# Roller-drive motor for textile machines

**What and why**
Textile machine builders need a small, closed three-phase synchronous motor to turn one yarn roller. Dozens share one inverter. All must run at exactly the same speed, or the yarn tension drifts.

**Performance**
- 70 W at the roller at 1,500 rpm, on 50 Hz, in either direction
- Starts by itself and holds speed without an encoder or its own drive
- Supply 190 V, at most 1.4 A per motor
- Runs round the clock, 20,000 hours without greasing

**Must fit**
- Machine face: IEC 60072 FT75, with a 60 mm j6 spigot 2.5 mm high, four M5 threads on a 75 mm circle and a 90 mm flange
- Roller: 1:5 taper bore, 16 mm at the small end and 19 mm long, drawn on by an M8 screw. The shaft tip stands 132 mm in front of the flange face. The roller end must stay open for changing rollers
- Roller and yarn pull sideways with up to 80 N at the middle of the taper
- Machine cable: six cores, 7 mm across, for three phases, earth and an overheating contact that drops out the machine's contactor

**Limits**
- Body inside a 145 mm circle, cable aside
- At most 210 mm behind the flange face
- At most 5.5 kg, so that one fitter can hold it in place

**Environment and safety**
- 40 °C room, lint and splashes: IP44
- No moving part behind the flange within reach of a 12 mm test finger
- Cable survives a 50 N tug

**Business**
- 5,000 a year
- Factory cost at most €75

**Design reasoning**

**What the brief fixes**

1. **Speed and load.** 1,500 rpm on 50 Hz means four poles (120 × 50 / 1,500). I rate the motor at 80 W against the 70 W asked: 80 / 157 rad/s = 0.51 N m. For the side pull I take 100 N in place of 80 N.

**Keeping step without magnets**

2. **Rotor type.** Magnets would give a lower current, but they add bought parts, bonding and magnetising to a €75 motor, and 1.4 A leaves room to do without. I choose a reluctance rotor: four windows in the sheets leave four salient poles that lock to the field. A cast cage fills the windows and 16 bar slots, and starts the rotor as in an induction motor.

3. **Active size.** The rotor is 49.5 mm across and 60 mm long. Its surface shear is 0.51 / (2π × 0.02475² × 0.06) = 2.2 kPa, which is modest. The core is skewed by one stator slot, 15°, to even out the torque.

4. **Air gap 0.25 mm.** This rotor draws much magnetising current. I estimate 1.2 A at a power factor of 0.51, so about 1.0 A of it only magnetises. Doubling the gap would roughly double that part and pass 1.4 A.

5. **Winding.** There are 24 slots, with 100 wires of 0.475 mm in each. At 1.2 A that is 6.8 A/mm². Slot liners and wedges are 0.35 mm class F laminate, good for 155 °C. PET film would cost somewhat less but stands about 130 °C, and the thermal switch opens at 150 °C. An overload between the two would age the film unseen, until it put the winding on the frame or started a fire.

**A long overhung shaft over a small gap**

6. **Support.** A bearing beyond the roller would block roller changes, so the shaft overhangs. The front bearing sits close to the machine, starting 7 mm behind the flange face. The bearing centres are 127 mm apart and the load acts 136.5 mm in front of the first. Front reaction: 100 × (127 + 136.5) / 127 = 207 N; rear 107 N.

7. **Shaft.** The taper's large end is 16 + 19/5 = 19.8 mm. The shaft keeps that size, and a 20 mm bearing (6004) passes over it. Behind its 0.5 mm tip chamfer the cone starts at 16.3 mm, so the roller's 16 mm end comes to rest 1 mm in front of the tip. Started at 16 mm, the cone would leave the tip 0.5 mm out of the bore, and the M8 screw would press on the shaft and not on the roller. The weakest section is the 19.4 mm relief under the front bearing's rear end: 13.2 N m / 717 mm³ = 18 MPa. A notch factor of 3 makes it 54 MPa, far below C45's rotary-bending endurance of about 250 MPa. Taken as a plain 20 mm bar, the shaft bows about 0.01 mm between the bearings.

8. **Bearings.** The front outer ring is held between its pocket floor and a circlip. The smaller rear bearing (6202) slides, pushed forward by a wave washer rated at 60 N, which takes out end play and allows for warm growth. Both are sealed. With 207 N across and 60 N along, the front one carries the equivalent of 0.56 × 207 + 2.3 × 60 = 254 N. A 9.4 kN bearing then lasts (9,400 / 254)³ million turns, over half a million hours, so grease sets the life.

9. **Centring.** Turned registers have 0.02 mm play and the bearing pockets 0.01 mm, both across the diameter. At nominal sizes each end can sit 0.015 mm off centre. The frame bore's H7 adds up to 0.018 mm and the shaft's bow 0.01 mm; the other tolerances and the bearing clearance must be added up before release. The core is ground on its own shaft.

**Getting heat out of a closed body**

10. **Fan or no fan.** The motor takes up to 200 W and gives 80 W, so I allow for 120 W of heat. Without a fan, sixteen fins grown to the 145 mm circle on a 160 mm frame give about 0.17 m². At 8 W/m²K that is 88 K over the room, a housing near 128 °C with the copper hotter still. Class F insulation might stand that, but ordinary bearing grease falls well short of 20,000 hours in such heat. I fit a shaft fan with radial blades, which works in both directions. Its cover turns the air forward along the frame.

11. **Frame.** Sixteen long fins, about 10 mm high, roughly double the tube's surface. An extrusion would give the fins, but its end lugs, posts and lead seat would need milling. Die casting forms them at once. In iron, the plain tube alone (0.106 litre) would add 0.5 kg, half of our reserve. A380 aluminium it is.

12. **Stator seat.** The core is shrunk in, 0.065 to 0.195 mm tight. At the tightest, the frame's hoop stress nears 0.195 / 90 × 71,000 = 154 MPa, against a yield of about 160 MPa, so the core's 0.095 mm size band must shrink. The loosest fit is used up after 0.065 / (90 × 11 × 10⁻⁶) = 66 K of equal warming. So the core also rests on a shoulder, and a cone-point set screw wedges it there.

**Closing the body and leading out the cable**

13. **Shield screws.** Through-bolts would save threads but tie both ends together. Four M5 screws at each end let the fitter close the front and still see the wiring from behind.

14. **Cable.** It leaves on the joint between frame and rear shield, so no terminal box is needed. The castings squeeze a silicone grommet from 9.6 to 9 mm, and its flange behind the wall takes a pull. A 150 °C switch lies across two phases of the end turns, so it still feels a live one if a line is lost.

**How each piece is made**

- Frame and both shields: A380 die castings, turned on their fits, drilled and tapped in jigs. Fins follow the pull of four slides; the shields open along the axis. The rear shield is painted with its fits and earth post masked.
- Laminations: 120 of each per motor, 600,000 a year, which pays for progressive dies. Insulated M400-50A strip, 0.5 mm.
- Cage: A380 cast into the rotor stack, the alloy of the other castings, to hold cost.
- Shaft: turned, knurled and milled, with seats and nose ground between centres.
- Fan (PA6-GF30) and cover (PP): injection moulded. The cover needs no paint.
- Liners and wedges: preformed laminate, cut to length.
- Grommet: silicone moulded on the cable.
- Rating plate: blanked 5052 aluminium, painted.
- Bought: bearings, wave washer, shim, circlips, screws, washers, pins, wire, switch, cable, earth terminal.

**Order of assembly**

1. Line the interlocked stator stack, draw in coils and wedges, tie on the switch, connect, lace, test and varnish.
2. Heat the frame to about 180 °C. It opens by 90 × 23 × 10⁻⁶ × 160 = 0.33 mm, so the stator drops to its shoulder. Fit the set screw and lay in the grommet.
3. Cast the cage, press the core on the shaft, grind and balance it.
4. Press on the rear bearing. Clip the front bearing into the flange shield and press both on the shaft.
5. Slide the rotor in from the front and screw on the flange shield.
6. Fix the earth core to the rear shield, grease shim and wave washer into the pocket, and screw the shield down on the grommet.
7. Fit fan, circlip, cover and plate. Test insulation, current and speed.

**Check against the brief**

- Power, common speed, self-starting and both directions: rated 80 W at 1,500 rpm; to be tested.
- Current: 1.2 A estimated; to be tested.
- Flange (90 mm, four M5 on 75 mm, spigot 60 mm j6 by 2.5 mm), 1:5 taper, M8 thread, 132 mm reach, open roller end and six-core 7 mm cable: met. The tip stays 1 mm inside the roller's bore, so the M8 screw draws the roller on with a large flat washer, 24 mm across. The common M8 washer is only 16 mm across and would slip into the bore and press on the shaft.
- Side pull: at 100 N the shaft (18 MPa) and bearings (207 N at most) hold; shields and flange threads to be tested.
- Circle: met, 130 mm of 145 over the cover screws' heads.
- Length behind the face: met, 183 mm of 210.
- Mass: met, about 4.5 kg of 5.5.
- Finger safety: met; grille slots 5.5 mm, air outlet 8 mm, finger 12 mm.
- IP44, 40 °C room, 50 N tug and overheating contact: to be tested.
- 20,000 hours: grease life to be worked out from the bearings' measured temperature.
- Cost: not costed; parts, labour and tooling must be priced against the €75. The magnet-free rotor, single casting alloy and missing terminal box serve it.

Weak spots, the first two still open:
- A380 conducts worse than pure aluminium, so the cage pulls less inertia into step: about 6 × 10⁻⁴ kg m² in all, an estimate to test with the heaviest roller. Pure aluminium is the remedy. The buyer must still name that roller's inertia.
- A hot stator may rely on its shoulder and set screw alone. The frame also outgrows the core lengthwise, by 60 × 11 × 10⁻⁶ × 66 = 0.04 mm, which can free the screw. Its point must enter a hole in the core instead.
- Rotor sheets have their own strip, which uses more steel than blanking them from the stator's centre.

design.py (build123d, millimetres) builds the pieces and their assembly, and ends with product, the parts list, where each made piece names the folder of its shop programs. Part 1 of 2:

FILE: design.py
import math

from build123d import *

# Each piece is built about its own z, the motor's axis; x points to a screw lug. Places along the axis count from the flange face.

# Flange shield; the mounting face is IEC 60072 B14, frame 63 (FT75)
FLANGE_D, FLANGE_PCD, FLANGE_RIM = 90, 75, 4
SPIGOT_D, SPIGOT_H = 60, 2.5
SPIGOT_BAND = [-0.007, 0.012]  # j6, as IEC 60072 asks
FLANGE_TAP, FLANGE_DRILL = 9, 12  # depths of the M5 holes
RECESS_D, RECESS_FLOOR, SHAFT_HOLE_D = 49, 3, 26
CUP_D, BAND_D, BAND_AT, SHIELD_L = 93, 98, 22, 28
EAR_T, EAR_W, EAR_FOOT_W, GUSSET_AT, GUSSET_T = 9, 16, 20, 8, 2.4
SHIELD_WALL, HUB_WALL, RIB_T = 4.5, 4, 2.6
REGISTER_L, REGISTER_WALL, REGISTER_PLAY = 4, 1.75, 0.02  # both shields

# Frame
FRAME_L, FRAME_D, FRAME_BORE = 103, 97, 90
FIN_R, FIN_END_R, FIN_RUN, FIN_END_RUN = 57.5, 55, 16, 2.2
FIN_PITCH, FIN_TIP, FIN_DRAFT, FIN_ROOT = 11.5, 1.6, 2.5, 0.8
SHORT_FIN_L, SHORT_FIN_R, FIN_POST_D, FIN_END_D = 55, 55.5, 3.6, 2
LUG_R, LUG_W, LUG_L, LUG_WALL_L, LUG_BOSS_D, LUG_BOSS_AT, LUG_DOME = 58.5, 12.5, 7.5, 18.5, 8, 11, 3
SCREW_R, SCREWS = 54, 4
LUG_TAP, LUG_DRILL = 11, 12.5
SPARE_POST_D, SPARE_POST_Y, SPARE_POST_AT, SPARE_HOLE_D = 5.5, 7.5, 3.6, 2.6  # cored posts beside the rear lugs
STEP_AT, FRONT_BORE = 19, 88.5  # the bore is narrower at the front, and the stator seats on that shoulder
SET_SCREW_ANGLE, SET_SCREW_L, SET_BOSS_R = 180, 10, 54
SET_POINT_D, SET_OFFSET = 1.25, 1.7  # the screw stands so far behind the stator, and its cone wedges it against the shoulder
M5, M5_CORE, M5_CLEAR, M4, M4_CORE, M4_CLEAR = 5, 4.2, 5.5, 4, 3.3, 4.5
DRAFT = 2

# Rating plate
PLATE_L, PLATE_W, PLATE_T, PLATE_CORNER, PLATE_R, PLATE_ANGLE = 56, 40, 0.5, 3, 57.8, 17.5
PIN_PITCH, PIN_D, PIN_L, PIN_CLEAR, PIN_HEAD_D, PIN_HEAD_H, PIN_POST_D = 45, 2.5, 5, 2.8, 4.4, 1.5, 6.5
PIN_DRILL = 5.8

# Rear shield
REAR_BAND_D, REAR_BAND_L = 102, 6
REAR_CUP_D, REAR_L, REAR_WALL = 92.5, 20, 3.3
COVER_SCREW_ANGLE, COVER_SCREW_AT = 9.5, 8
COVER_BOSS_W, COVER_TAP, COVER_DRILL = 8.5, 8.5, 10.5
COVER_LEAD_IN, COVER_LEAD_L = 1.5, 3  # ramps on the bosses centre the cover
EARTH_R, EARTH_ANGLE, EARTH_AT, POST_TAP, POST_DRILL = 32, 225, 8.5, 7, 9

# Lead: it leaves on the joint between frame and rear shield, along the channel between two fins
LEAD_D, LEAD_X = 7, 2 * FIN_PITCH
GROMMET_SEAT_D, GROMMET_D, GROMMET_FROM, GROMMET_TO = 9, 9.6, 32.5, 46  # the castings squeeze the neck's wall by a quarter
GROMMET_ANGLE, GROMMET_ARC, GROMMET_T, GROMMET_H = 41, 30, 5, 8  # the flange behind the shield's wall takes a pull on the lead

# Fan cover and fan
COVER_D, COVER_L, COVER_WALL, COVER_CORNER, COVER_DRAFT, COVER_GAP = 122, 49, 2, 6, 1, 3
GRILLE_RADII, GRILLE_SLOT, GRILLE_SPOKES, GRILLE_SPOKE_W, GRILLE_DEPTH = (16, 24, 32, 40), 5.5, 6, 3, 7
FAN_D, FAN_L, FAN_WALL, FAN_HUB_D, FAN_SEAT_L, BLADES, BLADE_T, FAN_GAP = 100, 18, 2, 17, 8, 11, 1.7, 2

# Bearings: bore, outside, width, outside of the inner ring
FRONT_BEARING, FRONT_BEARING_AT = (20, 42, 12, 27), 7  # 6004
BORE_GROOVE_D, BORE_GROOVE_W, BORE_CLIP_T, FRONT_HUB_END = 44.5, 1.85, 1.75, 25  # DIN 472 42 x 1.75 locates it
REAR_BEARING = (15, 35, 11, 21.4)  # 6202
SHIM = (35, 25, 0.5)  # DIN 988, keeps the wave washer off the aluminium
WAVE_OD, WAVE_ID, WAVE_T, WAVE_H = 34.6, 29, 0.4, 1.7  # 3.8 free, 60 N as fitted
POCKET_PLAY, SEAT_GRIP = 0.01, 0.01  # H7 and k6

# Shaft
SHAFT_OUT, SHAFT_D, NOSE_D, SEAT_OUT = 132, 19.8, 16.3, 4
NOSE_TAPER, TIP_CHAMFER = 5, 0.5  # the nose is an ISO 1119 cone 1:5; the roller's 16 mm end stands 1 mm in front of the tip
TIP_THREAD, TIP_CORE, TIP_MOUTH, TIP_TAP, TIP_DRILL = 8, 6.8, 10.5, 19, 25  # tapped centre hole with the depths of DIN 332 D M8
COLLAR_D, CORE_SEAT_D, NECK_D, FAN_SEAT_D, FAN_FLAT, SHAFT_TAIL = 25, 22.05, 20, 12, 5, 3
KNURL_H = 0.1  # the core's seat has a straight knurl that stands so proud; it is drawn smooth
FAN_PLAY = 0.05  # the fan slides on by hand; the flat drives it and the circlip keeps it
RELIEF_W, RELIEF_DEPTH, CENTRE_D, LEAD_IN = 2, 0.3, 4, 0.5
CLIP_GROOVE_D, CLIP_GROOVE_W, CLIP_T, CLIP_PLAY = 11.5, 1.1, 1, 0.1  # DIN 471 12 x 1

# Stator: 24 slots, four poles, single-layer winding in two tiers, 100 turns a coil, in star
SHEET_T, SHEETS = 0.5, 120
STATOR_D, STATOR_BORE, AIR_GAP = 90.1, 50, 0.25  # the frame is shrunk on hot
STATOR_OVER = 0.095  # a new die blanks the sheet at its size, a worn one so much larger
SLOTS, SLOT_MOUTH, SLOT_TOP, SLOT_FLOOR, SLOT_CORNER, TOOTH_W = 24, 2.2, 26, 37, 2, 3.2
INTERLOCKS, INTERLOCK_R, INTERLOCK_D, INTERLOCK_H, INTERLOCK_GRIP = 6, 41, 3, 0.25, 0.02  # half-sheared pegs lock each sheet into the next
FILM_T, LINER_OUT, WEDGE_LAP = 0.35, 3, 3  # the wedge is a U that laps inside the liner
COIL_SLOTS, COIL_GROUPS, END_TURN_L, TIER_AT = (0, 1, 6, 7), 6, 20, 9
INNER_TIER, OUTER_TIER, PHASE_GAP = (26.5, 33.8), (34.3, 39.8), 0.5  # each tier has 78 mm2 or more for its 200 wires
SWITCH_SIZE, SWITCH_ANGLE = (7, 18, 3.8), 16  # it lies across both tiers and so feels two phases

# Rotor: four salient poles, skewed by one stator slot; the starting cage fills the bar slots and the windows between the poles
POLES, ROTOR_BORE, ROTOR_STOCK = 4, 22, 0.2  # the stock is ground off with the core on its shaft
WINDOW_FLOOR, WINDOW_TOP, WINDOW_W, WINDOW_FLARE, WINDOW_CORNER = 19, 24.4, 12, 20, 1
BARS, BAR_PITCH, BAR_TOP, BAR_FOOT, BAR_W = 4, 13, 24.3, 19.3, 2
CAGE_D, RING_BORE, RING_L = 49, 27, 8
PEGS, PEG_R, PEG_D, PEG_L = 8, 19, 3, 4  # balancing washers are riveted on these

FRAME_AT = SHIELD_L + FRAME_L / 2
REAR_AT = SHIELD_L + FRAME_L
FRONT_REGISTER_D, FRONT_INSIDE = FRONT_BORE - REGISTER_PLAY, FRONT_BORE - 2 * REGISTER_WALL
REAR_REGISTER_D, REAR_INSIDE = FRAME_BORE - REGISTER_PLAY, FRAME_BORE - 2 * REGISTER_WALL
STACK_L = SHEETS * SHEET_T
STACK_AT = SHIELD_L + STEP_AT
CORE_AT = STACK_AT + STACK_L / 2
SET_SCREW_AT = STACK_AT + STACK_L + SET_OFFSET
NOSE_L = TIP_CHAMFER + NOSE_TAPER * (SHAFT_D - NOSE_D)
ROTOR_D = STATOR_BORE - 2 * AIR_GAP
REAR_FLOOR = REAR_L - REAR_WALL
BORE_CLIP_AT = FRONT_BEARING_AT + FRONT_BEARING[2] + CLIP_PLAY
SHIM_AT = REAR_AT + REAR_FLOOR - SHIM[2]
REAR_BEARING_AT = SHIM_AT - WAVE_H - REAR_BEARING[2]
FAN_AT = REAR_AT + REAR_L + FAN_GAP
CLIP_AT = FAN_AT + FAN_L + CLIP_PLAY
SHAFT_END = CLIP_AT + CLIP_GROOVE_W + SHAFT_TAIL
SLOT_PITCH = SKEW = 360 / SLOTS
UP = (Align.CENTER, Align.CENTER, Align.MIN)


def slope(degrees):
    return math.tan(math.radians(degrees))


def outline(corners):
    """A face from its corners, (x, y) or rounded (x, y, radius)."""
    with BuildSketch() as face:
        Polygon(*[c[:2] for c in corners], align=None)
        for x, y, radius in (c for c in corners if len(c) == 3):
            fillet(face.vertices().sort_by_distance((x, y, 0))[0], radius)
    return face.sketch


def turned(corners, arc=360):
    """A body of revolution about z from its (radius, z) corners."""
    with BuildPart() as body:
        revolve(Plane.XZ * outline(corners), Axis.Z, arc)
    return body.part


def mirrored(half):
    """The corners of an outline that is symmetric about x."""
    return [(x, -y, *r) for x, y, *r in half] + half[::-1]


def drilled(d, depth, thread=0, tapped=0):
    """A blind hole along -z with its drill point, and its thread at the major diameter."""
    mouth = [(thread / 2, 0), (thread / 2, -tapped), (d / 2, -tapped)] if thread else [(d / 2, 0)]
    return turned([(0, 0), *mouth, (d / 2, -depth), (0, -depth - d / 2 * slope(31))])


def radial(r, angle, z):
    """A place on a circle about z whose own z points outward."""
    return Rot(0, 0, angle) * Pos(r, 0, z) * Rot(0, 90, 0)


def ring(outside, bore, height):
    return turned([(bore / 2, 0), (outside / 2, 0), (outside / 2, height), (bore / 2, height)])


def along_lead(d, start, end):
    """A cylinder on the lead's axis, which runs along y in the joint face."""
    return Pos(LEAD_X, start) * Rot(-90, 0, 0) * turned([(0, 0), (d / 2, 0), (d / 2, end - start), (0, end - start)])


def frame_side(post_d):
    """The lugs and posts that one slide of the die forms."""
    half, root, foot = FRAME_L / 2, FRAME_D / 2 - 2, Plane.YZ.offset(FRAME_D / 2 - 2)
    with BuildPart() as end:
        with BuildSketch(foot):  # a domed boss covers the end of the thread
            SlotCenterPoint((0, half - LUG_L), (0, half - LUG_BOSS_AT), LUG_BOSS_D + 0.8)
        extrude(amount=LUG_R - root - 0.8, taper=DRAFT)
        fillet(end.faces().sort_by(Axis.X)[-1].edges(), LUG_DOME)
        with BuildSketch(foot):
            with Locations((0, half)):
                RectangleRounded(LUG_W + 1, 2 * LUG_L + 1, 1.2)
        extrude(amount=LUG_R - root + 1, taper=DRAFT)
        with BuildSketch(foot):  # two walls run out behind the lug, and the short fins end in posts
            with Locations((0, half - LUG_WALL_L / 2)):
                RectangleRounded(LUG_W, LUG_WALL_L, 1)
            with Locations((0, half - LUG_WALL_L)):
                RectangleRounded(LUG_W - 2 * FIN_TIP - 2.4, 4, 1, mode=Mode.SUBTRACT)
            with Locations((0, SHORT_FIN_L / 2)), GridLocations(FIN_PITCH, 1, 2, 1):
                Circle(post_d / 2 + 0.4)
        extrude(amount=SHORT_FIN_R - root + 0.1, taper=DRAFT)
    with BuildPart() as side:
        add([end.part, end.part.mirror(Plane.XY)])
        with BuildSketch(foot):
            with Locations((SPARE_POST_Y, half - SPARE_POST_AT)):
                Circle(SPARE_POST_D / 2 + 0.4)
        extrude(amount=LUG_R - root - 1.2, taper=DRAFT)
        with BuildSketch(Plane.YZ.offset(LUG_R)):
            with Locations((SPARE_POST_Y, half - SPARE_POST_AT)):
                Circle(SPARE_HOLE_D / 2 + 0.2)
        extrude(amount=-4, taper=2 * DRAFT, mode=Mode.SUBTRACT)
        Cylinder(LUG_R, FRAME_L, mode=Mode.INTERSECT)
    return side.part


def finned_tube(rows, tip_r):
    """The frame's section with the fins of these rows, each parallel to the pull of its slide."""
    tube = FRAME_D / 2
    with BuildSketch() as section:
        Circle(tube)
        for y in (row * FIN_PITCH for row in rows):
            tip, root = math.sqrt(tip_r**2 - y**2), math.sqrt((tube - 3) ** 2 - y**2)
            fin = outline(mirrored([(root, FIN_TIP / 2 + (tip - root) * slope(FIN_DRAFT)), (tip, FIN_TIP / 2, 0.6)]))
            with PolarLocations(0, SCREWS), Locations((0, y), (0, -y)):
                add(fin)
        fillet([v for v in section.vertices() if math.hypot(v.X, v.Y) < tube + 0.01 and abs(v.Y) > 1], FIN_ROOT)
    return section.sketch


def frame_body():
    half, tube = FRAME_L / 2, FRAME_D / 2
    with BuildPart() as frame:
        extrude(finned_tube((1.5, 2.5), FIN_R), amount=half, both=True)
        end = [(tube + 0.5, half), (FIN_END_R, half - FIN_END_RUN), (FIN_R + 0.3, half - FIN_RUN, 80)]
        add(turned([(0, -half), *[(r, -z, *bend) for r, z, *bend in end], *end[::-1], (0, half)]), mode=Mode.INTERSECT)
        extrude(finned_tube((0.5,), SHORT_FIN_R), amount=SHORT_FIN_L / 2, both=True)
        add(frame_side(FIN_END_D))  # under the rating plate the short fins are only rounded off
        with Locations(*list(PolarLocations(0, SCREWS))[1:]):
            add(frame_side(FIN_POST_D))
        with BuildPart():  # posts for the rating plate
            with BuildSketch(Plane.YZ.offset(tube - 5)):
                with Locations(((PLATE_R - 3) * math.sin(math.radians(PLATE_ANGLE)), 0)), GridLocations(1, PIN_PITCH, 1, 2):
                    Circle(PIN_POST_D / 2 + 0.4)
            extrude(amount=PLATE_R - tube + 5, taper=DRAFT)
            split(bisect_by=Plane(radial(PLATE_R, PLATE_ANGLE, 0)), keep=Keep.BOTTOM)
        with BuildSketch(Plane.YZ.rotated((0, 0, SET_SCREW_ANGLE)).offset(tube - 2)):  # set screw's boss at the end of two short fins
            with Locations((0, SET_SCREW_AT - FRAME_AT)):
                Rectangle(FIN_PITCH, 2 * M5 + 3)
        extrude(amount=SET_BOSS_R - tube + 2, taper=DRAFT)
        Cylinder(FRAME_BORE / 2, FRAME_L, mode=Mode.SUBTRACT)
        add(Pos(0, 0, -half) * ring(FRAME_BORE, FRONT_BORE, STEP_AT))
    return frame.part


PIN_PLACES = [radial(PLATE_R, PLATE_ANGLE, z) for z in (-PIN_PITCH / 2, PIN_PITCH / 2)]
SET_SCREW_PLACE, SET_HOLE_L = radial(SET_BOSS_R, SET_SCREW_ANGLE, SET_SCREW_AT - FRAME_AT), SET_BOSS_R - FRAME_BORE / 2 + 1.5


def frame_lead_seat():
    return Pos(0, 0, FRAME_L / 2) * along_lead(GROMMET_SEAT_D, GROMMET_FROM, LUG_R)


def make_frame():
    with BuildPart() as frame:
        add(frame_body())
        rims = frame.edges().filter_by(lambda e: e.geom_type == GeomType.CIRCLE and e.length > math.pi * STATOR_BORE).group_by(Axis.Z)
        chamfer(rims[0] + rims[-1], LEAD_IN)
        with Locations(Pos(0, 0, FRAME_L / 2), Pos(0, 0, -FRAME_L / 2) * Rot(180, 0, 0)), PolarLocations(SCREW_R, SCREWS):
            add(drilled(M5_CORE, LUG_DRILL, M5, LUG_TAP), mode=Mode.SUBTRACT)
        with Locations(*PIN_PLACES):
            add(drilled(PIN_D, PIN_DRILL), mode=Mode.SUBTRACT)
        with Locations(SET_SCREW_PLACE):
            Cylinder(M5 / 2, 2 * SET_HOLE_L, mode=Mode.SUBTRACT)
        add(frame_lead_seat(), mode=Mode.SUBTRACT)
    return frame.part


def rib(inner, outer, root, top):
    """A drafted radial rib along x."""
    with BuildPart() as web:
        with BuildSketch(Plane.XY.offset(root)):
            with Locations(((inner + outer) / 2, 0)):
                Rectangle(outer - inner, RIB_T + 0.6)
        extrude(amount=top - root, taper=DRAFT)
    return web.part


def flange_shield_body():
    pocket, floor, cup = (FRONT_BEARING[1] + POCKET_PLAY) / 2, FRONT_BEARING_AT, CUP_D / 2
    hub_end, inside, back = FRONT_HUB_END, FRONT_INSIDE / 2, SHIELD_L + REGISTER_L
    with BuildPart() as shield:
        add(turned([
            (SHAFT_HOLE_D / 2, RECESS_FLOOR), (RECESS_D / 2 - 0.8, RECESS_FLOOR, 2), (RECESS_D / 2, -SPIGOT_H),
            (SPIGOT_D / 2 - 0.5, -SPIGOT_H), (SPIGOT_D / 2, 0.5 - SPIGOT_H), (SPIGOT_D / 2, 0),
            (FLANGE_D / 2 - 0.4, 0), (FLANGE_D / 2, 0.4), (FLANGE_D / 2, FLANGE_RIM), (cup - 0.4, FLANGE_RIM, 0.5),
            (cup + 0.3, BAND_AT, 0.8), (BAND_D / 2 - 0.3, BAND_AT, 0.8), (BAND_D / 2, SHIELD_L),
            (FRONT_REGISTER_D / 2, SHIELD_L), (FRONT_REGISTER_D / 2, back - 0.5), (FRONT_REGISTER_D / 2 - 0.5, back), (inside, back),
            (inside - 1, SHIELD_WALL, 2), (pocket + HUB_WALL + 0.8, SHIELD_WALL, 2), (pocket + HUB_WALL, hub_end),
            (pocket + 0.5, hub_end), (pocket, hub_end - 0.5), (pocket, floor), (pocket - 3, floor), (pocket - 3, floor - 1),
            (SHAFT_HOLE_D / 2, floor - 1)]))
        with BuildPart(mode=Mode.PRIVATE) as ear:
            with BuildSketch(Plane.XY.offset(SHIELD_L)) as plan:
                add(outline(mirrored([(inside + 1, EAR_FOOT_W / 2 + 0.5), (LUG_R + 1, EAR_W / 2)])))
                Circle(LUG_R + 0.3, mode=Mode.INTERSECT)
                fillet(plan.vertices().group_by(Axis.X)[-1], 1.5)
            extrude(amount=-EAR_T, taper=DRAFT)
            for y in (-1, 1):  # gussets beside the screw head
                for z, reach, t in ((GUSSET_AT, cup - 1.2, GUSSET_T - 0.8), (SHIELD_L - EAR_T, SCREW_R - 2.5, GUSSET_T)):
                    with BuildSketch(Plane.XY.offset(z)):
                        with Locations((inside + 0.5, y * (EAR_W - 1) / 2)):
                            Rectangle(reach - inside - 0.5, t, align=(Align.MIN, Align.CENTER))
                loft()
            with BuildSketch(Plane.XY.offset(SHIELD_WALL - 1)):  # boss for a flange thread
                with Locations((FLANGE_PCD / 2, 0)):
                    Circle(M5 + 0.3)
                    Rectangle(inside + 1 - FLANGE_PCD / 2, 2 * M5 + 0.6, align=(Align.MIN, Align.CENTER))
            extrude(amount=FLANGE_DRILL - 1, taper=1.5 * DRAFT)
            add(rib(pocket + 2, FLANGE_PCD / 2 - 3, SHIELD_WALL - 1, FLANGE_DRILL))
        with PolarLocations(0, SCREWS):
            add(ear.part)
    return shield.part


def make_flange_shield():
    with BuildPart() as shield:
        add(flange_shield_body())
        add(Pos(0, 0, BORE_CLIP_AT) * ring(BORE_GROOVE_D, SHAFT_HOLE_D, BORE_GROOVE_W), mode=Mode.SUBTRACT)
        with PolarLocations(SCREW_R, SCREWS):
            Cylinder(M5_CLEAR / 2, SHIELD_L, align=UP, mode=Mode.SUBTRACT)
        with Locations(Rot(180, 0, 0)), PolarLocations(FLANGE_PCD / 2, SCREWS):
            add(drilled(M5_CORE, FLANGE_DRILL, M5, FLANGE_TAP), mode=Mode.SUBTRACT)
    return shield.part


def cover_r(z):
    """Outside radius of the cover, z behind the rear shield's joint face."""
    return COVER_D / 2 - (z - COVER_GAP) * slope(COVER_DRAFT)


COVER_ANGLES = [COVER_SCREW_ANGLE + 360 / SCREWS * i for i in range(SCREWS)]
COVER_SEAT_R = cover_r(COVER_SCREW_AT) - COVER_WALL
EARTH_PLACE = Rot(0, 0, EARTH_ANGLE) * Pos(EARTH_R, 0, EARTH_AT) * Rot(180, 0, 0)


def shield_lead_seat():
    """A half round in the joint face, open through the register."""
    with BuildPart() as seat:
        with BuildSketch(Plane.XZ.offset(-GROMMET_FROM)):
            with Locations((LEAD_X, 0)):
                Circle(GROMMET_SEAT_D / 2)
                Trapezoid(GROMMET_SEAT_D + 0.6, REGISTER_L + 1, 90 - 2 * DRAFT, align=(Align.CENTER, Align.MAX))
        extrude(amount=GROMMET_FROM - REAR_BAND_D / 2)
    return seat.part

def rear_shield_body():
    pocket, cup, inside = (REAR_BEARING[1] + POCKET_PLAY) / 2, REAR_CUP_D / 2, REAR_INSIDE / 2
    hub_end, hole = REAR_BEARING_AT - REAR_AT - 1, REAR_BEARING[0] / 2 + 0.4
    seat_end = COVER_SCREW_AT + COVER_BOSS_W / 2
    with BuildPart() as shield:
        add(turned([
            (hole, REAR_L), (cup - 0.5, REAR_L, 4), (cup, REAR_BAND_L, 1), (REAR_BAND_D / 2 - 0.3, REAR_BAND_L, 1), (REAR_BAND_D / 2, 0),
            (REAR_REGISTER_D / 2, 0), (REAR_REGISTER_D / 2, 0.5 - REGISTER_L), (REAR_REGISTER_D / 2 - 0.5, -REGISTER_L), (inside, -REGISTER_L),
            (inside - 0.8, REAR_FLOOR, 1), (pocket + HUB_WALL + 0.7, REAR_FLOOR, 1.5), (pocket + HUB_WALL, hub_end),
            (pocket + 0.5, hub_end), (pocket, hub_end + 0.5), (pocket, REAR_FLOOR), (hole, REAR_FLOOR)]))
        with BuildPart(mode=Mode.PRIVATE) as ear:
            with BuildSketch():
                add(outline([(inside + 2, -8), (COVER_D / 2, -5, 2), (COVER_D / 2 - 1.3, 15, 2), (inside, 17)]))
            extrude(amount=REAR_BAND_L, taper=DRAFT)
            with BuildSketch(Plane.XY.rotated((0, 0, COVER_SCREW_ANGLE))):  # boss for a cover screw
                with Locations((inside + 1, 0.4)):
                    Rectangle(COVER_D / 2 - inside - 2.5, COVER_BOSS_W, align=(Align.MIN, Align.CENTER))
            extrude(amount=seat_end + COVER_LEAD_L, taper=DRAFT / 2)
            seat = [(cover_r(z) - COVER_WALL - 0.05, z) for z in (COVER_GAP, seat_end)]  # the cover slides over this, up to a step
            ramp = (seat[1][0] - 2 * COVER_LEAD_IN, seat_end + 2 * COVER_LEAD_L)
            add(turned([*seat, ramp, (COVER_D, ramp[1]), (COVER_D, COVER_GAP)]), mode=Mode.SUBTRACT)
            add(rib(pocket + 2, inside + 1, REAR_FLOOR + 1, REAR_L / 2).mirror(Plane.XZ))
        with PolarLocations(0, SCREWS):
            add(ear.part)
        with Locations(EARTH_PLACE):  # post for the earth screw
            add(turned([(0, 0), (M4 + 0.2, 0), (M4 + 0.8, EARTH_AT - REAR_FLOOR - 1), (0, EARTH_AT - REAR_FLOOR - 1)]))
    return shield.part


def make_rear_shield():
    with BuildPart() as shield:
        add(rear_shield_body())
        with PolarLocations(SCREW_R, SCREWS):
            Cylinder(M5_CLEAR / 2, REAR_BAND_L, align=UP, mode=Mode.SUBTRACT)
        with Locations(*[radial(COVER_SEAT_R + 0.1, a, COVER_SCREW_AT) for a in COVER_ANGLES]):
            add(drilled(M4_CORE, COVER_DRILL, M4, COVER_TAP), mode=Mode.SUBTRACT)
        with Locations(EARTH_PLACE):
            add(drilled(M4_CORE, POST_DRILL, M4, POST_TAP), mode=Mode.SUBTRACT)
        add(shield_lead_seat(), mode=Mode.SUBTRACT)
    return shield.part


def make_grommet():
    """Moulded on the lead: a neck that the two castings clamp, and a flange that lies against the shield's wall."""
    wall, low = REAR_INSIDE / 2, -REGISTER_L
    lean = 0.8 * (GROMMET_H - low) / (REAR_FLOOR - low)
    with BuildPart() as grommet:
        with Locations(Rot(0, 0, GROMMET_ANGLE)):
            add(turned([(wall - GROMMET_T, low, 0.5), (wall, low, 0.5), (wall - lean, GROMMET_H, 0.5), (wall - GROMMET_T, GROMMET_H, 0.5)], GROMMET_ARC))
        add(along_lead(GROMMET_D, GROMMET_FROM, GROMMET_TO))
        add(along_lead(LEAD_D, 0, GROMMET_TO), mode=Mode.SUBTRACT)
    return grommet.part


def centre_hole(d):
    return turned([(0, 0), (d / 2, 0), (0, -d / 2 * slope(60))])


def shaft_profile():
    """(radius, z) from the tip to the fan end."""
    front, rear, fan = (FRONT_BEARING[0] + SEAT_GRIP) / 2, (REAR_BEARING[0] + SEAT_GRIP) / 2, (FAN_SEAT_D - FAN_PLAY) / 2
    shoulder, core_end, seat_end = FRONT_BEARING_AT + FRONT_BEARING[2], STACK_AT + STACK_L + 2, REAR_BEARING_AT + REAR_BEARING[2] + 0.5
    return [
        (NOSE_D / 2 - TIP_CHAMFER, -SHAFT_OUT), (NOSE_D / 2, TIP_CHAMFER - SHAFT_OUT), (SHAFT_D / 2, NOSE_L - SHAFT_OUT),
        (SHAFT_D / 2, -SEAT_OUT - 1), (front, -SEAT_OUT), (front, shoulder), (COLLAR_D / 2, shoulder), (COLLAR_D / 2, STACK_AT),
        (CORE_SEAT_D / 2, STACK_AT), (CORE_SEAT_D / 2, core_end), (NECK_D / 2, core_end + 3), (NECK_D / 2, REAR_BEARING_AT),
        (rear, REAR_BEARING_AT), (rear, seat_end), (rear - 0.1, seat_end + 1), (rear - 0.1, FAN_AT),
        (fan, FAN_AT), (fan, SHAFT_END - 0.5), (fan - 0.5, SHAFT_END)]


# Grooves in the shaft: (floor diameter, start, width). Four reliefs at the shoulders, and the circlip's
SHAFT_GROOVES = [
    (FRONT_BEARING[0] - 2 * RELIEF_DEPTH, FRONT_BEARING_AT + FRONT_BEARING[2] - RELIEF_W, RELIEF_W),
    *[(d - 2 * RELIEF_DEPTH, z, RELIEF_W) for d, z in ((ROTOR_BORE, STACK_AT), (REAR_BEARING[0], REAR_BEARING_AT), (FAN_SEAT_D, FAN_AT))],
    (CLIP_GROOVE_D, CLIP_AT, CLIP_GROOVE_W)]


def make_shaft():
    with BuildPart() as shaft:
        add(turned([(0, -SHAFT_OUT), *shaft_profile(), (0, SHAFT_END)]))
        with Locations(Pos(0, 0, -SHAFT_OUT) * Rot(180, 0, 0)):
            add(drilled(TIP_CORE, TIP_DRILL, TIP_THREAD, TIP_TAP), mode=Mode.SUBTRACT)
            add(centre_hole(TIP_MOUTH), mode=Mode.SUBTRACT)
        add(Pos(0, 0, SHAFT_END) * centre_hole(CENTRE_D), mode=Mode.SUBTRACT)
        add([Pos(0, 0, z) * ring(COLLAR_D, d, width) for d, z, width in SHAFT_GROOVES], mode=Mode.SUBTRACT)
        with Locations((FAN_FLAT, 0, FAN_AT)):  # flat that drives the fan
            Box(FAN_SEAT_D, FAN_SEAT_D, SHAFT_END - FAN_AT, align=(Align.MIN, Align.CENTER, Align.MIN), mode=Mode.SUBTRACT)
    return shaft.part


def slot_flank(r, inset=0):
    """A point on the flank of a stator slot between parallel teeth, or so far inside it."""
    return r, r * slope(SLOT_PITCH / 2) - (TOOTH_W / 2 + inset) / math.cos(math.radians(SLOT_PITCH / 2))


def slot_floor(inset=0):
    return *slot_flank(SLOT_FLOOR - inset, inset), SLOT_CORNER - inset


def slot_roof(inset):
    """The corner under a tooth tip, on the wedge or so far inside it."""
    return *slot_flank(SLOT_TOP + inset, FILM_T + inset), 2 * FILM_T - inset


STATOR_SLOT = mirrored([(STATOR_BORE / 2 - 1, SLOT_MOUTH / 2), (SLOT_TOP, SLOT_MOUTH / 2), slot_flank(SLOT_TOP), slot_floor()])
INTERLOCK_PLACES = PolarLocations(INTERLOCK_R, INTERLOCKS, SLOT_PITCH / 2)
WEDGE_END = SLOT_TOP + WEDGE_LAP
BAR_SLOT = mirrored([(BAR_FOOT, BAR_W / 2 - 0.2, 0.7), (BAR_TOP, BAR_W / 2 + 0.1, 1)])
BAR_ANGLES = [360 / POLES * (pole + 0.5) + BAR_PITCH * (i - (BARS - 1) / 2) for pole in range(POLES) for i in range(BARS)]


def make_stator_lamination():
    with BuildPart() as sheet:
        with BuildSketch():
            Circle(STATOR_D / 2)
            Circle(STATOR_BORE / 2, mode=Mode.SUBTRACT)
            with PolarLocations(0, SLOTS):
                add(outline(STATOR_SLOT), mode=Mode.SUBTRACT)
        extrude(amount=SHEET_T)
        with Locations(*INTERLOCK_PLACES):
            Cylinder((INTERLOCK_D + INTERLOCK_GRIP) / 2, SHEET_T + INTERLOCK_H, align=UP)
            Cylinder(INTERLOCK_D / 2, INTERLOCK_H, align=UP, mode=Mode.SUBTRACT)
    return sheet.part


def make_slot_liner():
    with BuildPart() as liner:
        with BuildSketch():
            add(outline(mirrored([slot_flank(SLOT_TOP), slot_floor()])))
            add(outline(mirrored([slot_flank(SLOT_TOP, FILM_T), slot_floor(FILM_T)])), mode=Mode.SUBTRACT)
        extrude(amount=STACK_L / 2 + LINER_OUT, both=True)
    return liner.part


def make_slot_wedge():
    with BuildPart() as wedge:
        with BuildSketch():
            add(outline(mirrored([slot_roof(0), slot_flank(WEDGE_END, FILM_T)])))
            add(outline(mirrored([slot_roof(FILM_T), slot_flank(WEDGE_END, 2 * FILM_T)])), mode=Mode.SUBTRACT)
        extrude(amount=STACK_L / 2 + LINER_OUT, both=True)
    return wedge.part


def make_coil_group(outer):
    """Two concentric coils. The outer tier's end turns are bent out over the yoke; the inner tier's run straight on."""
    core, margin, clear = STACK_L / 2, 0.4 * SLOT_PITCH, LINER_OUT + 0.3
    span = lambda first, last: (Rot(0, 0, first * SLOT_PITCH - margin), (last - first) * SLOT_PITCH + 2 * margin)
    bundle = lambda r0, r1, z0, z1, arc: turned([(r0, core + z0, 1.5), (r1, core + z0, 1.5), (r1, core + z1, 1.5), (r0, core + z1, 1.5)], arc)
    knuckle = (OUTER_TIER[1] - 1, clear, TIER_AT - PHASE_GAP) if outer else (INNER_TIER[1] - 0.1, clear, TIER_AT + 3)
    tier = (*OUTER_TIER, TIER_AT / 2, END_TURN_L) if outer else (*INNER_TIER, TIER_AT, END_TURN_L)
    with BuildPart() as half:
        with BuildSketch():
            with Locations(*[Rot(0, 0, slot * SLOT_PITCH) for slot in COIL_SLOTS]):
                add(outline(mirrored([slot_roof(FILM_T), slot_flank(WEDGE_END, 2 * FILM_T), slot_flank(WEDGE_END, FILM_T), slot_floor(FILM_T)])))
        extrude(amount=core + TIER_AT / 2 - PHASE_GAP)
        for start, arc in (span(*COIL_SLOTS[:2]), span(*COIL_SLOTS[2:])):
            add(start * bundle(INNER_TIER[0] + 0.1, *knuckle, arc))
        start, arc = span(COIL_SLOTS[0], COIL_SLOTS[-1])
        add(start * bundle(*tier, arc))
    with BuildPart() as coils:
        add([half.part, half.part.mirror(Plane.XY)])
    return coils.part


def rotor_window():
    """The gap between two poles; a thin bridge closes it, so that the melt stays off the rotor's surface."""
    with BuildSketch() as window:
        add(outline(mirrored([(WINDOW_FLOOR, WINDOW_W / 2), (WINDOW_TOP, WINDOW_W / 2 + (WINDOW_TOP - WINDOW_FLOOR) * slope(WINDOW_FLARE))])))
        Circle(WINDOW_TOP, mode=Mode.INTERSECT)
        fillet(window.vertices().filter_by(lambda v: abs(v.Y) > 1), WINDOW_CORNER)
    return window.sketch


def rotor_slots():
    with BuildSketch() as slots:
        with PolarLocations(0, POLES):
            add(rotor_window())
        with Locations(*[Rot(0, 0, a) for a in BAR_ANGLES]):
            add(outline(BAR_SLOT))
    return slots.sketch


def make_rotor_lamination():
    with BuildPart() as sheet:
        with BuildSketch():
            Circle(ROTOR_D / 2)
            Circle(ROTOR_BORE / 2, mode=Mode.SUBTRACT)
            add(rotor_slots(), mode=Mode.SUBTRACT)
        extrude(amount=SHEET_T)
    return sheet.part


def cage_bars():
    """The skewed bars; the small steps from sheet to sheet are drawn smooth."""
    foot = Location((0, 0, -STACK_L / 2), -SKEW / 2)
    return [foot * Solid.extrude_linear_with_rotation(face, (0, 0, 0), (0, 0, STACK_L), SKEW) for face in rotor_slots().faces()]


def cage_ring():
    core, draft = STACK_L / 2, RING_L * slope(2 * DRAFT)
    with BuildPart() as end:
        add(turned([(CAGE_D / 2, core), (CAGE_D / 2 - draft, core + RING_L, 1), (RING_BORE / 2 + draft, core + RING_L, 1), (RING_BORE / 2, core)]))
        with BuildSketch(Plane.XY.offset(core + RING_L)):
            with PolarLocations(PEG_R, PEGS):
                Circle(PEG_D / 2)
        extrude(amount=PEG_L, taper=DRAFT)
    return end.part


def make_cage():
    with BuildPart() as cage:
        add([cage_ring(), cage_ring().mirror(Plane.XY), *cage_bars()])
    return cage.part


def make_fan():
    hub, tip = FAN_HUB_D / 2, FAN_D / 2
    with BuildPart() as fan:
        with BuildSketch(Plane.XY.offset(FAN_WALL)):
            with PolarLocations((hub + tip) / 2 - 1, BLADES):
                Rectangle(tip - hub, BLADE_T)
        extrude(amount=FAN_L - FAN_WALL, taper=0.8)
        add(turned([(0, FAN_L - 6), (FAN_D / 3, FAN_L + 0.5), (0, FAN_L + 0.5)]), mode=Mode.SUBTRACT)  # inlet eye
        add(turned([(0, 0), (tip, 0), (tip, FAN_WALL), (hub + 0.3, FAN_WALL, 1), (hub, FAN_L), (0, FAN_L)]))
        with BuildSketch(Plane.XY.offset(FAN_L - FAN_SEAT_L)) as bore:
            Circle(FAN_SEAT_D / 2)
            with Locations((FAN_FLAT + FAN_PLAY / 2, 0)):
                Rectangle(FAN_SEAT_D, FAN_SEAT_D, align=(Align.MIN, Align.CENTER), mode=Mode.SUBTRACT)
        extrude(amount=FAN_SEAT_L, mode=Mode.SUBTRACT)
        extrude(bore.sketch, amount=FAN_SEAT_L - FAN_L, taper=-DRAFT / 2, mode=Mode.SUBTRACT)  # lead-in
    return fan.part


def cover_form(inset):
    """The cover as a solid: its outside, or with an inset its inside."""
    end = COVER_L - inset
    return turned([(0, 0), (COVER_D / 2 - inset, 0), (cover_r(COVER_GAP + end) - inset, end, COVER_CORNER - inset), (0, end)])


def cover_body():
    with BuildPart() as cover:
        add(cover_form(0))
        add(cover_form(COVER_WALL), mode=Mode.SUBTRACT)
        hub, rim = GRILLE_RADII[0] - GRILLE_SLOT, GRILLE_RADII[-1] + GRILLE_SLOT  # inlet grille, deep enough to bear a hand
        add(turned([(hub, COVER_L - 1), (hub + 0.3, COVER_L - GRILLE_DEPTH), (rim - 0.3, COVER_L - GRILLE_DEPTH), (rim, COVER_L - 1)]))
        with BuildSketch(Plane.XY.offset(COVER_L)) as slots:
            for r in GRILLE_RADII[::-1]:
                Circle(r + GRILLE_SLOT / 2)
                Circle(r - GRILLE_SLOT / 2, mode=Mode.SUBTRACT)
            with PolarLocations(rim / 2, GRILLE_SPOKES):
                Rectangle(rim, GRILLE_SPOKE_W, mode=Mode.SUBTRACT)
            fillet(slots.vertices(), 0.8)
        extrude(amount=-GRILLE_DEPTH, taper=-COVER_DRAFT, mode=Mode.SUBTRACT)
    return cover.part


def make_fan_cover():
    with BuildPart() as cover:
        add(cover_body())
        with Locations(*[radial(COVER_D / 2, a, COVER_SCREW_AT - COVER_GAP) for a in COVER_ANGLES]):
            Cylinder(M4_CLEAR / 2, 4 * COVER_WALL, mode=Mode.SUBTRACT)
    return cover.part


def make_rating_plate():
    with BuildPart() as plate:
        with BuildSketch():
            RectangleRounded(PLATE_L, PLATE_W, PLATE_CORNER)
            with GridLocations(PIN_PITCH, 1, 2, 1):
                Circle(PIN_CLEAR / 2, mode=Mode.SUBTRACT)
        extrude(amount=PLATE_T)
    return plate.part


# Bought parts
LOCK_M5, LOCK_M4, WASHER_M4 = (9.2, 5.1, 1.2), (7.6, 4.1, 0.9), (9, 4.3, 0.8)  # outside, bore, thickness
LUG_PALM_T, LUG_BARREL_D, LUG_REACH = 1.6, 4.2, 14
CLIP_LUG, CLIP_LUG_W, CLIP_BACK, CLIP_GAP, CLIP_HOLE = 3.3, 3.4, 1.8, 3.3, 1.7
BORE_CLIP_LUG, BORE_CLIP_BACK, BORE_CLIP_GAP, BORE_CLIP_HOLE = 5.9, 4.1, 7.1, 2.5


def make_inner_ring(bore, outside, width, land):
    return ring(land, bore, width)


def make_outer_ring(bore, outside, width, land):
    seal, rim = land / 2 + 0.1, outside / 2 - 3
    return turned([(seal, 0.3), (rim, 0.3), (rim, 0), (outside / 2, 0), (outside / 2, width), (rim, width), (rim, width - 0.3), (seal, width - 0.3)])


def make_wave_washer():
    wave, turns = (WAVE_H - WAVE_T) / 2, [math.radians(10 * i) for i in range(36)]
    rims = [Edge.make_spline([(d / 2 * math.cos(a), d / 2 * math.sin(a), wave + wave * math.cos(3 * a)) for a in turns], periodic=True) for d in (WAVE_ID, WAVE_OD)]
    with BuildPart() as washer:
        extrude(Face.make_surface_from_curves(*rims), amount=WAVE_T, dir=(0, 0, 1))
    return washer.part


def make_lock_washer(outside, bore, thickness):
    with BuildPart() as washer:
        add(ring(outside, bore, thickness))
        with Locations(Location((outside / 2, 0, thickness / 2), (30, 0, 0))):
            Box(outside / 2, 0.3, 4 * thickness, mode=Mode.SUBTRACT)
    return washer.part


def make_cap_screw(length):
    with BuildPart() as screw:
        add(turned([(0, -length), (M5 / 2, -length), (M5 / 2, 0), (4.25, 0), (4.25, M5, 0.5), (0, M5)]))
        with BuildSketch(Plane.XY.offset(M5)):
            RegularPolygon(2, 6, major_radius=False)
        extrude(amount=-2.75, mode=Mode.SUBTRACT)
    return screw.part


def make_pan_screw(length):
    with BuildPart() as screw:
        add(turned([(0, -length), (M4 / 2, -length), (M4 / 2, 0), (M4, 0), (M4, 3.1, 1.7), (0, 3.1)]))
        with Locations((0, 0, 3.1)), PolarLocations(0, 2, angular_range=180):
            Box(4.4, 1, 3.4, mode=Mode.SUBTRACT)
    return screw.part


def make_drive_pin():
    with BuildPart() as pin:
        with BuildSketch(Plane.XZ):
            with BuildLine():
                TangentArc((0, PIN_HEAD_H), (PIN_HEAD_D / 2, 0), tangent=(1, 0))
                Polyline((PIN_HEAD_D / 2, 0), (PIN_D / 2, 0), (PIN_D / 2, -PIN_L), (0, -PIN_L), (0, PIN_HEAD_H))
            make_face()
        revolve(axis=Axis.Z)
    return pin.part


def make_circlip():
    inner, across = CLIP_GROOVE_D / 2, (CLIP_GAP + CLIP_LUG_W) / 2
    with BuildPart() as clip:
        with BuildSketch() as flat:
            with Locations((0, 0.2 * CLIP_BACK)):
                Circle(inner + 0.8 * CLIP_BACK)
            with Locations((-across, -0.6 * inner), (across, -0.6 * inner)):
                Rectangle(CLIP_LUG_W, inner + CLIP_LUG, align=(Align.CENTER, Align.MAX))
            Circle(inner + CLIP_LUG, mode=Mode.INTERSECT)
            Circle(inner, mode=Mode.SUBTRACT)
            Rectangle(CLIP_GAP, inner + 2 * CLIP_LUG, align=(Align.CENTER, Align.MAX), mode=Mode.SUBTRACT)
            fillet(flat.vertices(), 0.15 * CLIP_BACK)
            down = math.sqrt((inner + CLIP_LUG - CLIP_HOLE) ** 2 - across**2)
            with Locations((-across, -down), (across, -down)):
                Circle(CLIP_HOLE / 2, mode=Mode.SUBTRACT)
        extrude(amount=CLIP_T)
    return clip.part


def make_bore_circlip():
    outer = BORE_GROOVE_D / 2
    reach = outer - BORE_CLIP_LUG + BORE_CLIP_HOLE
    turn = math.degrees(math.asin((BORE_CLIP_GAP / 2 + BORE_CLIP_HOLE) / reach))
    with BuildPart() as clip:
        with BuildSketch() as flat:
            Circle(outer + BORE_CLIP_BACK)
            with Locations((0, -0.2 * BORE_CLIP_BACK)):
                Circle(outer - 0.8 * BORE_CLIP_BACK, mode=Mode.SUBTRACT)
            with Locations(Rot(0, 0, turn) * Pos(-BORE_CLIP_GAP / 4, -outer)):
                Rectangle(2 * BORE_CLIP_HOLE + BORE_CLIP_GAP / 2, 2 * BORE_CLIP_LUG)
            mirror(about=Plane.YZ)
            Circle(outer, mode=Mode.INTERSECT)
            Rectangle(BORE_CLIP_GAP, 2 * outer, align=(Align.CENTER, Align.MAX), mode=Mode.SUBTRACT)
            fillet(flat.vertices(), 0.2 * BORE_CLIP_BACK)
            with Locations(*[Rot(0, 0, side * turn) * Pos(0, -reach) for side in (-1, 1)]):
                Circle(BORE_CLIP_HOLE / 2, mode=Mode.SUBTRACT)
        extrude(amount=BORE_CLIP_T)
    return clip.part

def make_set_screw():
    with BuildPart() as screw:
        add(turned([(0, -SET_SCREW_L), (SET_POINT_D / 2, -SET_SCREW_L), (M5 / 2, (M5 - SET_POINT_D) / 2 - SET_SCREW_L), (M5 / 2, 0), (0, 0)]))
        with BuildSketch():
            RegularPolygon(M5 / 4, 6, major_radius=False)
        extrude(amount=-3, mode=Mode.SUBTRACT)
    return screw.part


def make_earth_lug():
    with BuildPart() as lug:
        with BuildSketch():
            SlotCenterPoint((2, 0), (0, 0), 2 * M4)
            Circle(M4_CLEAR / 2 - 0.1, mode=Mode.SUBTRACT)
        extrude(amount=LUG_PALM_T)
        with BuildSketch(Plane.YZ.offset(LUG_REACH / 2)):
            with Locations((0, LUG_BARREL_D / 2)):
                Circle(LUG_BARREL_D / 2)
                Circle(1.3, mode=Mode.SUBTRACT)
        extrude(amount=LUG_REACH / 2)
    return lug.part


def make_thermal_switch():
    with BuildPart() as switch:
        Box(*SWITCH_SIZE, align=UP)
        fillet(switch.edges().filter_by(Axis.Y), 1.2)
    return switch.part


MOTOR = Location(Plane((0, 0, COVER_D / 2), x_dir=(0, -1, 1), z_dir=(1, 0, 0)))  # the shaft points to -x, the lugs lie at 45 degrees
COIL_END = STACK_AT + STACK_L + END_TURN_L
INNER_R, OUTER_R = sum(INNER_TIER) / 2, sum(OUTER_TIER) / 2
SWITCH_R = INNER_TIER[1] + PHASE_GAP / 2


def at(z, angle=0, r=0):
    return MOTOR * Rot(0, 0, angle) * Pos(r, 0, z)


if __name__ == "__main__":
    stator_sheet, rotor_sheet, liner, wedge = make_stator_lamination(), make_rotor_lamination(), make_slot_liner(), make_slot_wedge()
    outer_coils, inner_coils, lock_washer = make_coil_group(True), make_coil_group(False), make_lock_washer(*LOCK_M5)
    sheets = [at(STACK_AT + i * SHEET_T) for i in range(SHEETS)]
    lugs = [360 / SCREWS * i for i in range(SCREWS)]
    front_seats = [at(SHIELD_L - EAR_T, a, SCREW_R) * Rot(180, 0, 0) for a in lugs]
    rear_seats = [at(REAR_AT + REAR_BAND_L, a, SCREW_R) for a in lugs]
    cover_seats = [at(REAR_AT) * radial(cover_r(COVER_SCREW_AT - WASHER_M4[0] / 2), a, COVER_SCREW_AT) for a in COVER_ANGLES]
    earth = at(REAR_AT) * EARTH_PLACE
    set_screw = MOTOR * radial(STATOR_D / 2 - SET_OFFSET + SET_POINT_D / 2 + SET_SCREW_L, SET_SCREW_ANGLE, SET_SCREW_AT)
    assembly = Compound(children=[
        at(FRAME_AT) * make_frame(),  # Frame-1
        at(0) * make_flange_shield(),  # Flange shield-1
        at(REAR_AT) * make_rear_shield(),  # Rear shield-1
        at(REAR_AT + COVER_GAP) * make_fan_cover(),  # Fan cover-1
        at(FRAME_AT) * radial(PLATE_R, PLATE_ANGLE, 0) * make_rating_plate(),  # Rating plate-1
        *[place * stator_sheet for place in sheets],  # Stator lamination
        *[at(CORE_AT, i * SLOT_PITCH) * liner for i in range(SLOTS)],  # Slot liner
        *[at(CORE_AT, i * SLOT_PITCH) * wedge for i in range(SLOTS)],  # Slot wedge
        *[at(CORE_AT, 360 / COIL_GROUPS * i) * outer_coils for i in range(0, COIL_GROUPS, 2)],  # Outer coil group
        *[at(CORE_AT, 360 / COIL_GROUPS * i) * inner_coils for i in range(1, COIL_GROUPS, 2)],  # Inner coil group
        at(COIL_END, SWITCH_ANGLE, SWITCH_R) * make_thermal_switch(),  # Thermal switch-1
        set_screw * make_set_screw(),  # Set screw-1
        at(0) * make_shaft(),  # Shaft-1
        *[place * Rot(0, 0, SKEW * ((i + 0.5) / SHEETS - 0.5)) * rotor_sheet for i, place in enumerate(sheets)],  # Rotor lamination
        at(CORE_AT) * make_cage(),  # Cage-1
        at(FRONT_BEARING_AT) * make_inner_ring(*FRONT_BEARING),  # Front bearing inner ring-1
        at(FRONT_BEARING_AT) * make_outer_ring(*FRONT_BEARING),  # Front bearing outer ring-1
        at(BORE_CLIP_AT) * make_bore_circlip(),  # Bore circlip-1
        at(REAR_BEARING_AT) * make_inner_ring(*REAR_BEARING),  # Rear bearing inner ring-1
        at(REAR_BEARING_AT) * make_outer_ring(*REAR_BEARING),  # Rear bearing outer ring-1
        at(REAR_BEARING_AT + REAR_BEARING[2]) * make_wave_washer(),  # Wave washer-1
        at(SHIM_AT) * ring(*SHIM),  # Shim-1
        at(FAN_AT) * make_fan(),  # Fan-1
        at(CLIP_AT, 90) * make_circlip(),  # Circlip-1
        *[seat * lock_washer for seat in front_seats + rear_seats],  # Lock washer
        *[seat * Pos(0, 0, LOCK_M5[2]) * make_cap_screw(20) for seat in front_seats],  # Front screw
        *[seat * Pos(0, 0, LOCK_M5[2]) * make_cap_screw(16) for seat in rear_seats],  # Rear screw
        *[seat * ring(*WASHER_M4) for seat in cover_seats],  # Cover washer
        *[seat * Pos(0, 0, WASHER_M4[2]) * make_pan_screw(10) for seat in cover_seats],  # Cover screw
        *[at(FRAME_AT) * place * Pos(0, 0, PLATE_T) * make_drive_pin() for place in PIN_PLACES],  # Drive pin
        at(REAR_AT) * make_grommet(),  # Grommet-1
        earth * Rot(0, 0, 105) * make_earth_lug(),  # Earth lug-1
        earth * Pos(0, 0, LUG_PALM_T) * make_lock_washer(*LOCK_M4),  # Earth washer-1
        earth * Pos(0, 0, LUG_PALM_T + LOCK_M4[2]) * make_pan_screw(8),  # Earth screw-1
    ])

    def copies(name, count):
        return [f"{name}-{i + 1}" for i in range(count)]

    def put(names, way, travel):
        return {"put": names if isinstance(names, list) else [names], "from": list(way), "travel": travel}

    def outward(place):
        return Plane(place).z_dir

    def cable(d, finish, path):
        """A cable through (z, angle, radius) places."""
        points = [at(*p).position for p in path]
        ways = [(points[min(i + 1, len(points) - 1)] - points[max(i - 1, 0)]).normalized() for i in range(len(points))]
        return {"d": d, "finish": finish, "through": [["stator", list(p), list(w)] for p, w in zip(points, ways)]}

    def link(start, end, level, finish="white plastic", before=()):
        """A sleeved wire that runs round behind the end turns."""
        steps = max(2, round(abs(end[1] - start[1]) / 20))
        run = [(COIL_END + level, *(a + (b - a) * (i + 0.3) / (steps + 0.6) for a, b in zip(start[1:], end[1:]))) for i in range(steps + 1)]
        return cable(1.6, finish, [*before, start, *run, end])

    FRONT, BACK = (-1, 0, 0), (1, 0, 0)
    stator_sheets, rotor_sheets = copies("Stator lamination", SHEETS), copies("Rotor lamination", SHEETS)
    liners, wedges = copies("Slot liner", SLOTS), copies("Slot wedge", SLOTS)
    coils = [f"{'Inner' if i % 2 else 'Outer'} coil group-{i // 2 + 1}" for i in range(COIL_GROUPS)]
    coil_in = {(slot + i * SLOTS // COIL_GROUPS) % SLOTS: coil for i, coil in enumerate(coils) for slot in COIL_SLOTS}
    lead = [(REAR_AT + z, math.degrees(math.atan2(y, LEAD_X + x)), math.hypot(LEAD_X + x, y)) for x, y, z in (
        (0, GROMMET_FROM - 6, 0), (0, GROMMET_FROM + 4, 0), (0, GROMMET_TO, 0), (-1.5, 57, -1.5), (-0.5, 69, -1.5), (4, 78, -1), (10, 87, -1))]
    fork, turn_back = lead[0], (REAR_AT, 50, 28)  # the cores are laced on the end turns, and varnished with them
    starts, ends = ([(COIL_END, 360 / COIL_GROUPS * i + a, INNER_R if i % 2 else OUTER_R) for i in range(COIL_GROUPS)] for a in (-3, COIL_SLOTS[-1] * SLOT_PITCH - 5))
    switch_leads = [(COIL_END + SWITCH_SIZE[2] / 2, SWITCH_ANGLE + 15, SWITCH_R + side) for side in (-0.5, 2.5)]
    lug_z = REAR_AT + EARTH_AT - LUG_BARREL_D / 2
    wire = "enamelled copper wire 0.475 mm, class F, 2 x 100 turns, with phase paper, laced and varnished"

    product = {
        "name": "Three-phase synchronous textile motor, frame 63",
        "yearly": 5000,
        "pieces": {
            "Frame": {"folder": "frame", "material": "aluminium A380", "finish": "aluminium"},
            "Flange shield": {"folder": "flange_shield", "material": "aluminium A380", "finish": "aluminium"},
            "Rear shield": {"folder": "rear_shield", "material": "aluminium A380", "finish": "black paint"},
            "Fan cover": {"folder": "fan_cover", "material": "PP", "finish": "black plastic"},
            "Rating plate": {"folder": "rating_plate", "material": "aluminium 5052-H32", "finish": "black paint"},
            "Stator lamination": {"folder": "stator_lamination", "material": "electrical steel M400-50A", "finish": "steel"},  # the strip comes with its insulating coat
            "Rotor lamination": {"folder": "rotor_lamination", "material": "electrical steel M400-50A", "finish": "steel"},  # the strip comes with its insulating coat
            # PET film between resin-soaked polyester fleeces, good for 155 C
            "Slot liner": {"folder": "slot_liner", "material": "PET laminate, class F", "finish": "white plastic"},
            "Slot wedge": {"folder": "slot_wedge", "material": "PET laminate, class F", "finish": "white plastic"},
            "Shaft": {"folder": "shaft", "material": "steel C45", "finish": "bright steel"},
            "Cage": {"folder": "cage", "material": "aluminium A380", "finish": "aluminium"},
            "Fan": {"folder": "fan", "material": "PA6-GF30", "finish": "black plastic"},
            "Grommet": {"folder": "grommet", "material": "silicone", "finish": "black rubber"},  # 80 Shore A, vulcanised to the lead's sheath
            # Only the wire is bought; the maker winds it. Each group is drawn as one solid
            "Outer coil group": {"bought": wire + ", outer tier", "material": "copper", "finish": "copper", "grams": 90},
            "Inner coil group": {"bought": wire + ", inner tier", "material": "copper", "finish": "copper", "grams": 90},
            "Thermal switch": {"bought": "bimetal thermal cut-out 150 C, normally closed, 250 V 2.5 A, sleeved", "material": "steel", "finish": "white plastic", "grams": 2},
            # Both bearings are sealed and greased; balls and seals are drawn with the outer ring
            "Front bearing inner ring": {"bought": "BEARING 6004"},
            "Front bearing outer ring": {"bought": "BEARING 6004"},
            "Rear bearing inner ring": {"bought": "BEARING 6202"},
            "Rear bearing outer ring": {"bought": "BEARING 6202"},
            "Wave washer": {"bought": "wave spring washer for bearing 6202, 34.6 x 29 x 0.4, 60 N", "material": "spring steel", "finish": "bright steel", "grams": 0.9, "flexible": True},
            "Shim": {"bought": "shim ring 25 x 35 x 0.5, steel, DIN 988", "material": "steel", "finish": "bright steel", "grams": 1.8},
            "Bore circlip": {"bought": "bore circlip DIN 472 42 x 1.75, groove 44.5 x 1.85", "material": "spring steel", "finish": "blackened spring steel", "grams": 5.4},
            "Circlip": {"bought": "shaft circlip DIN 471 12 x 1, groove 11.5 x 1.1", "material": "spring steel", "finish": "blackened spring steel", "grams": 0.5},
            "Lock washer": {"bought": "spring lock washer M5, DIN 127 B, 5.1 x 9.2 x 1.2", "material": "zinc steel", "finish": "zinc steel", "grams": 0.4},
            "Front screw": {"bought": "ISO4762 M5x20", "finish": "zinc steel"},
            "Rear screw": {"bought": "ISO4762 M5x16", "finish": "zinc steel"},
            "Cover washer": {"bought": "ISO7089 M4", "finish": "zinc steel"},
            "Cover screw": {"bought": "ISO7045 M4x10", "finish": "zinc steel"},  # with a locking patch on the thread
            "Set screw": {"bought": "set screw ISO 4027 M5 x 10, cone point, with a locking and sealing patch", "material": "zinc steel", "finish": "zinc steel", "grams": 1,
                          "threads": [{"male": True, "d": M5, "pitch": 0.8, "from": [0, 0, 0], "to": [0, 0, (M5 - SET_POINT_D) / 2 - SET_SCREW_L]}]},
            "Drive pin": {"bought": "grooved pin 2.5 x 5, round head, steel, ISO 8746", "material": "mild steel", "finish": "zinc steel", "grams": 0.3},
            "Earth lug": {"bought": "bare ring terminal 2.5 mm2, M4", "material": "copper, tinned", "finish": "tin", "grams": 1.2},
            "Earth washer": {"bought": "spring lock washer M4, DIN 127 B, 4.1 x 7.6 x 0.9", "material": "zinc steel", "finish": "zinc steel", "grams": 0.2},
            "Earth screw": {"bought": "ISO7045 M4x8", "finish": "zinc steel"},
        },

        "bodies": {"stator": ["Frame-1"], "rotor": ["Shaft-1", *rotor_sheets, "Cage-1", "Front bearing inner ring-1", "Rear bearing inner ring-1", "Fan-1", "Circlip-1"]},
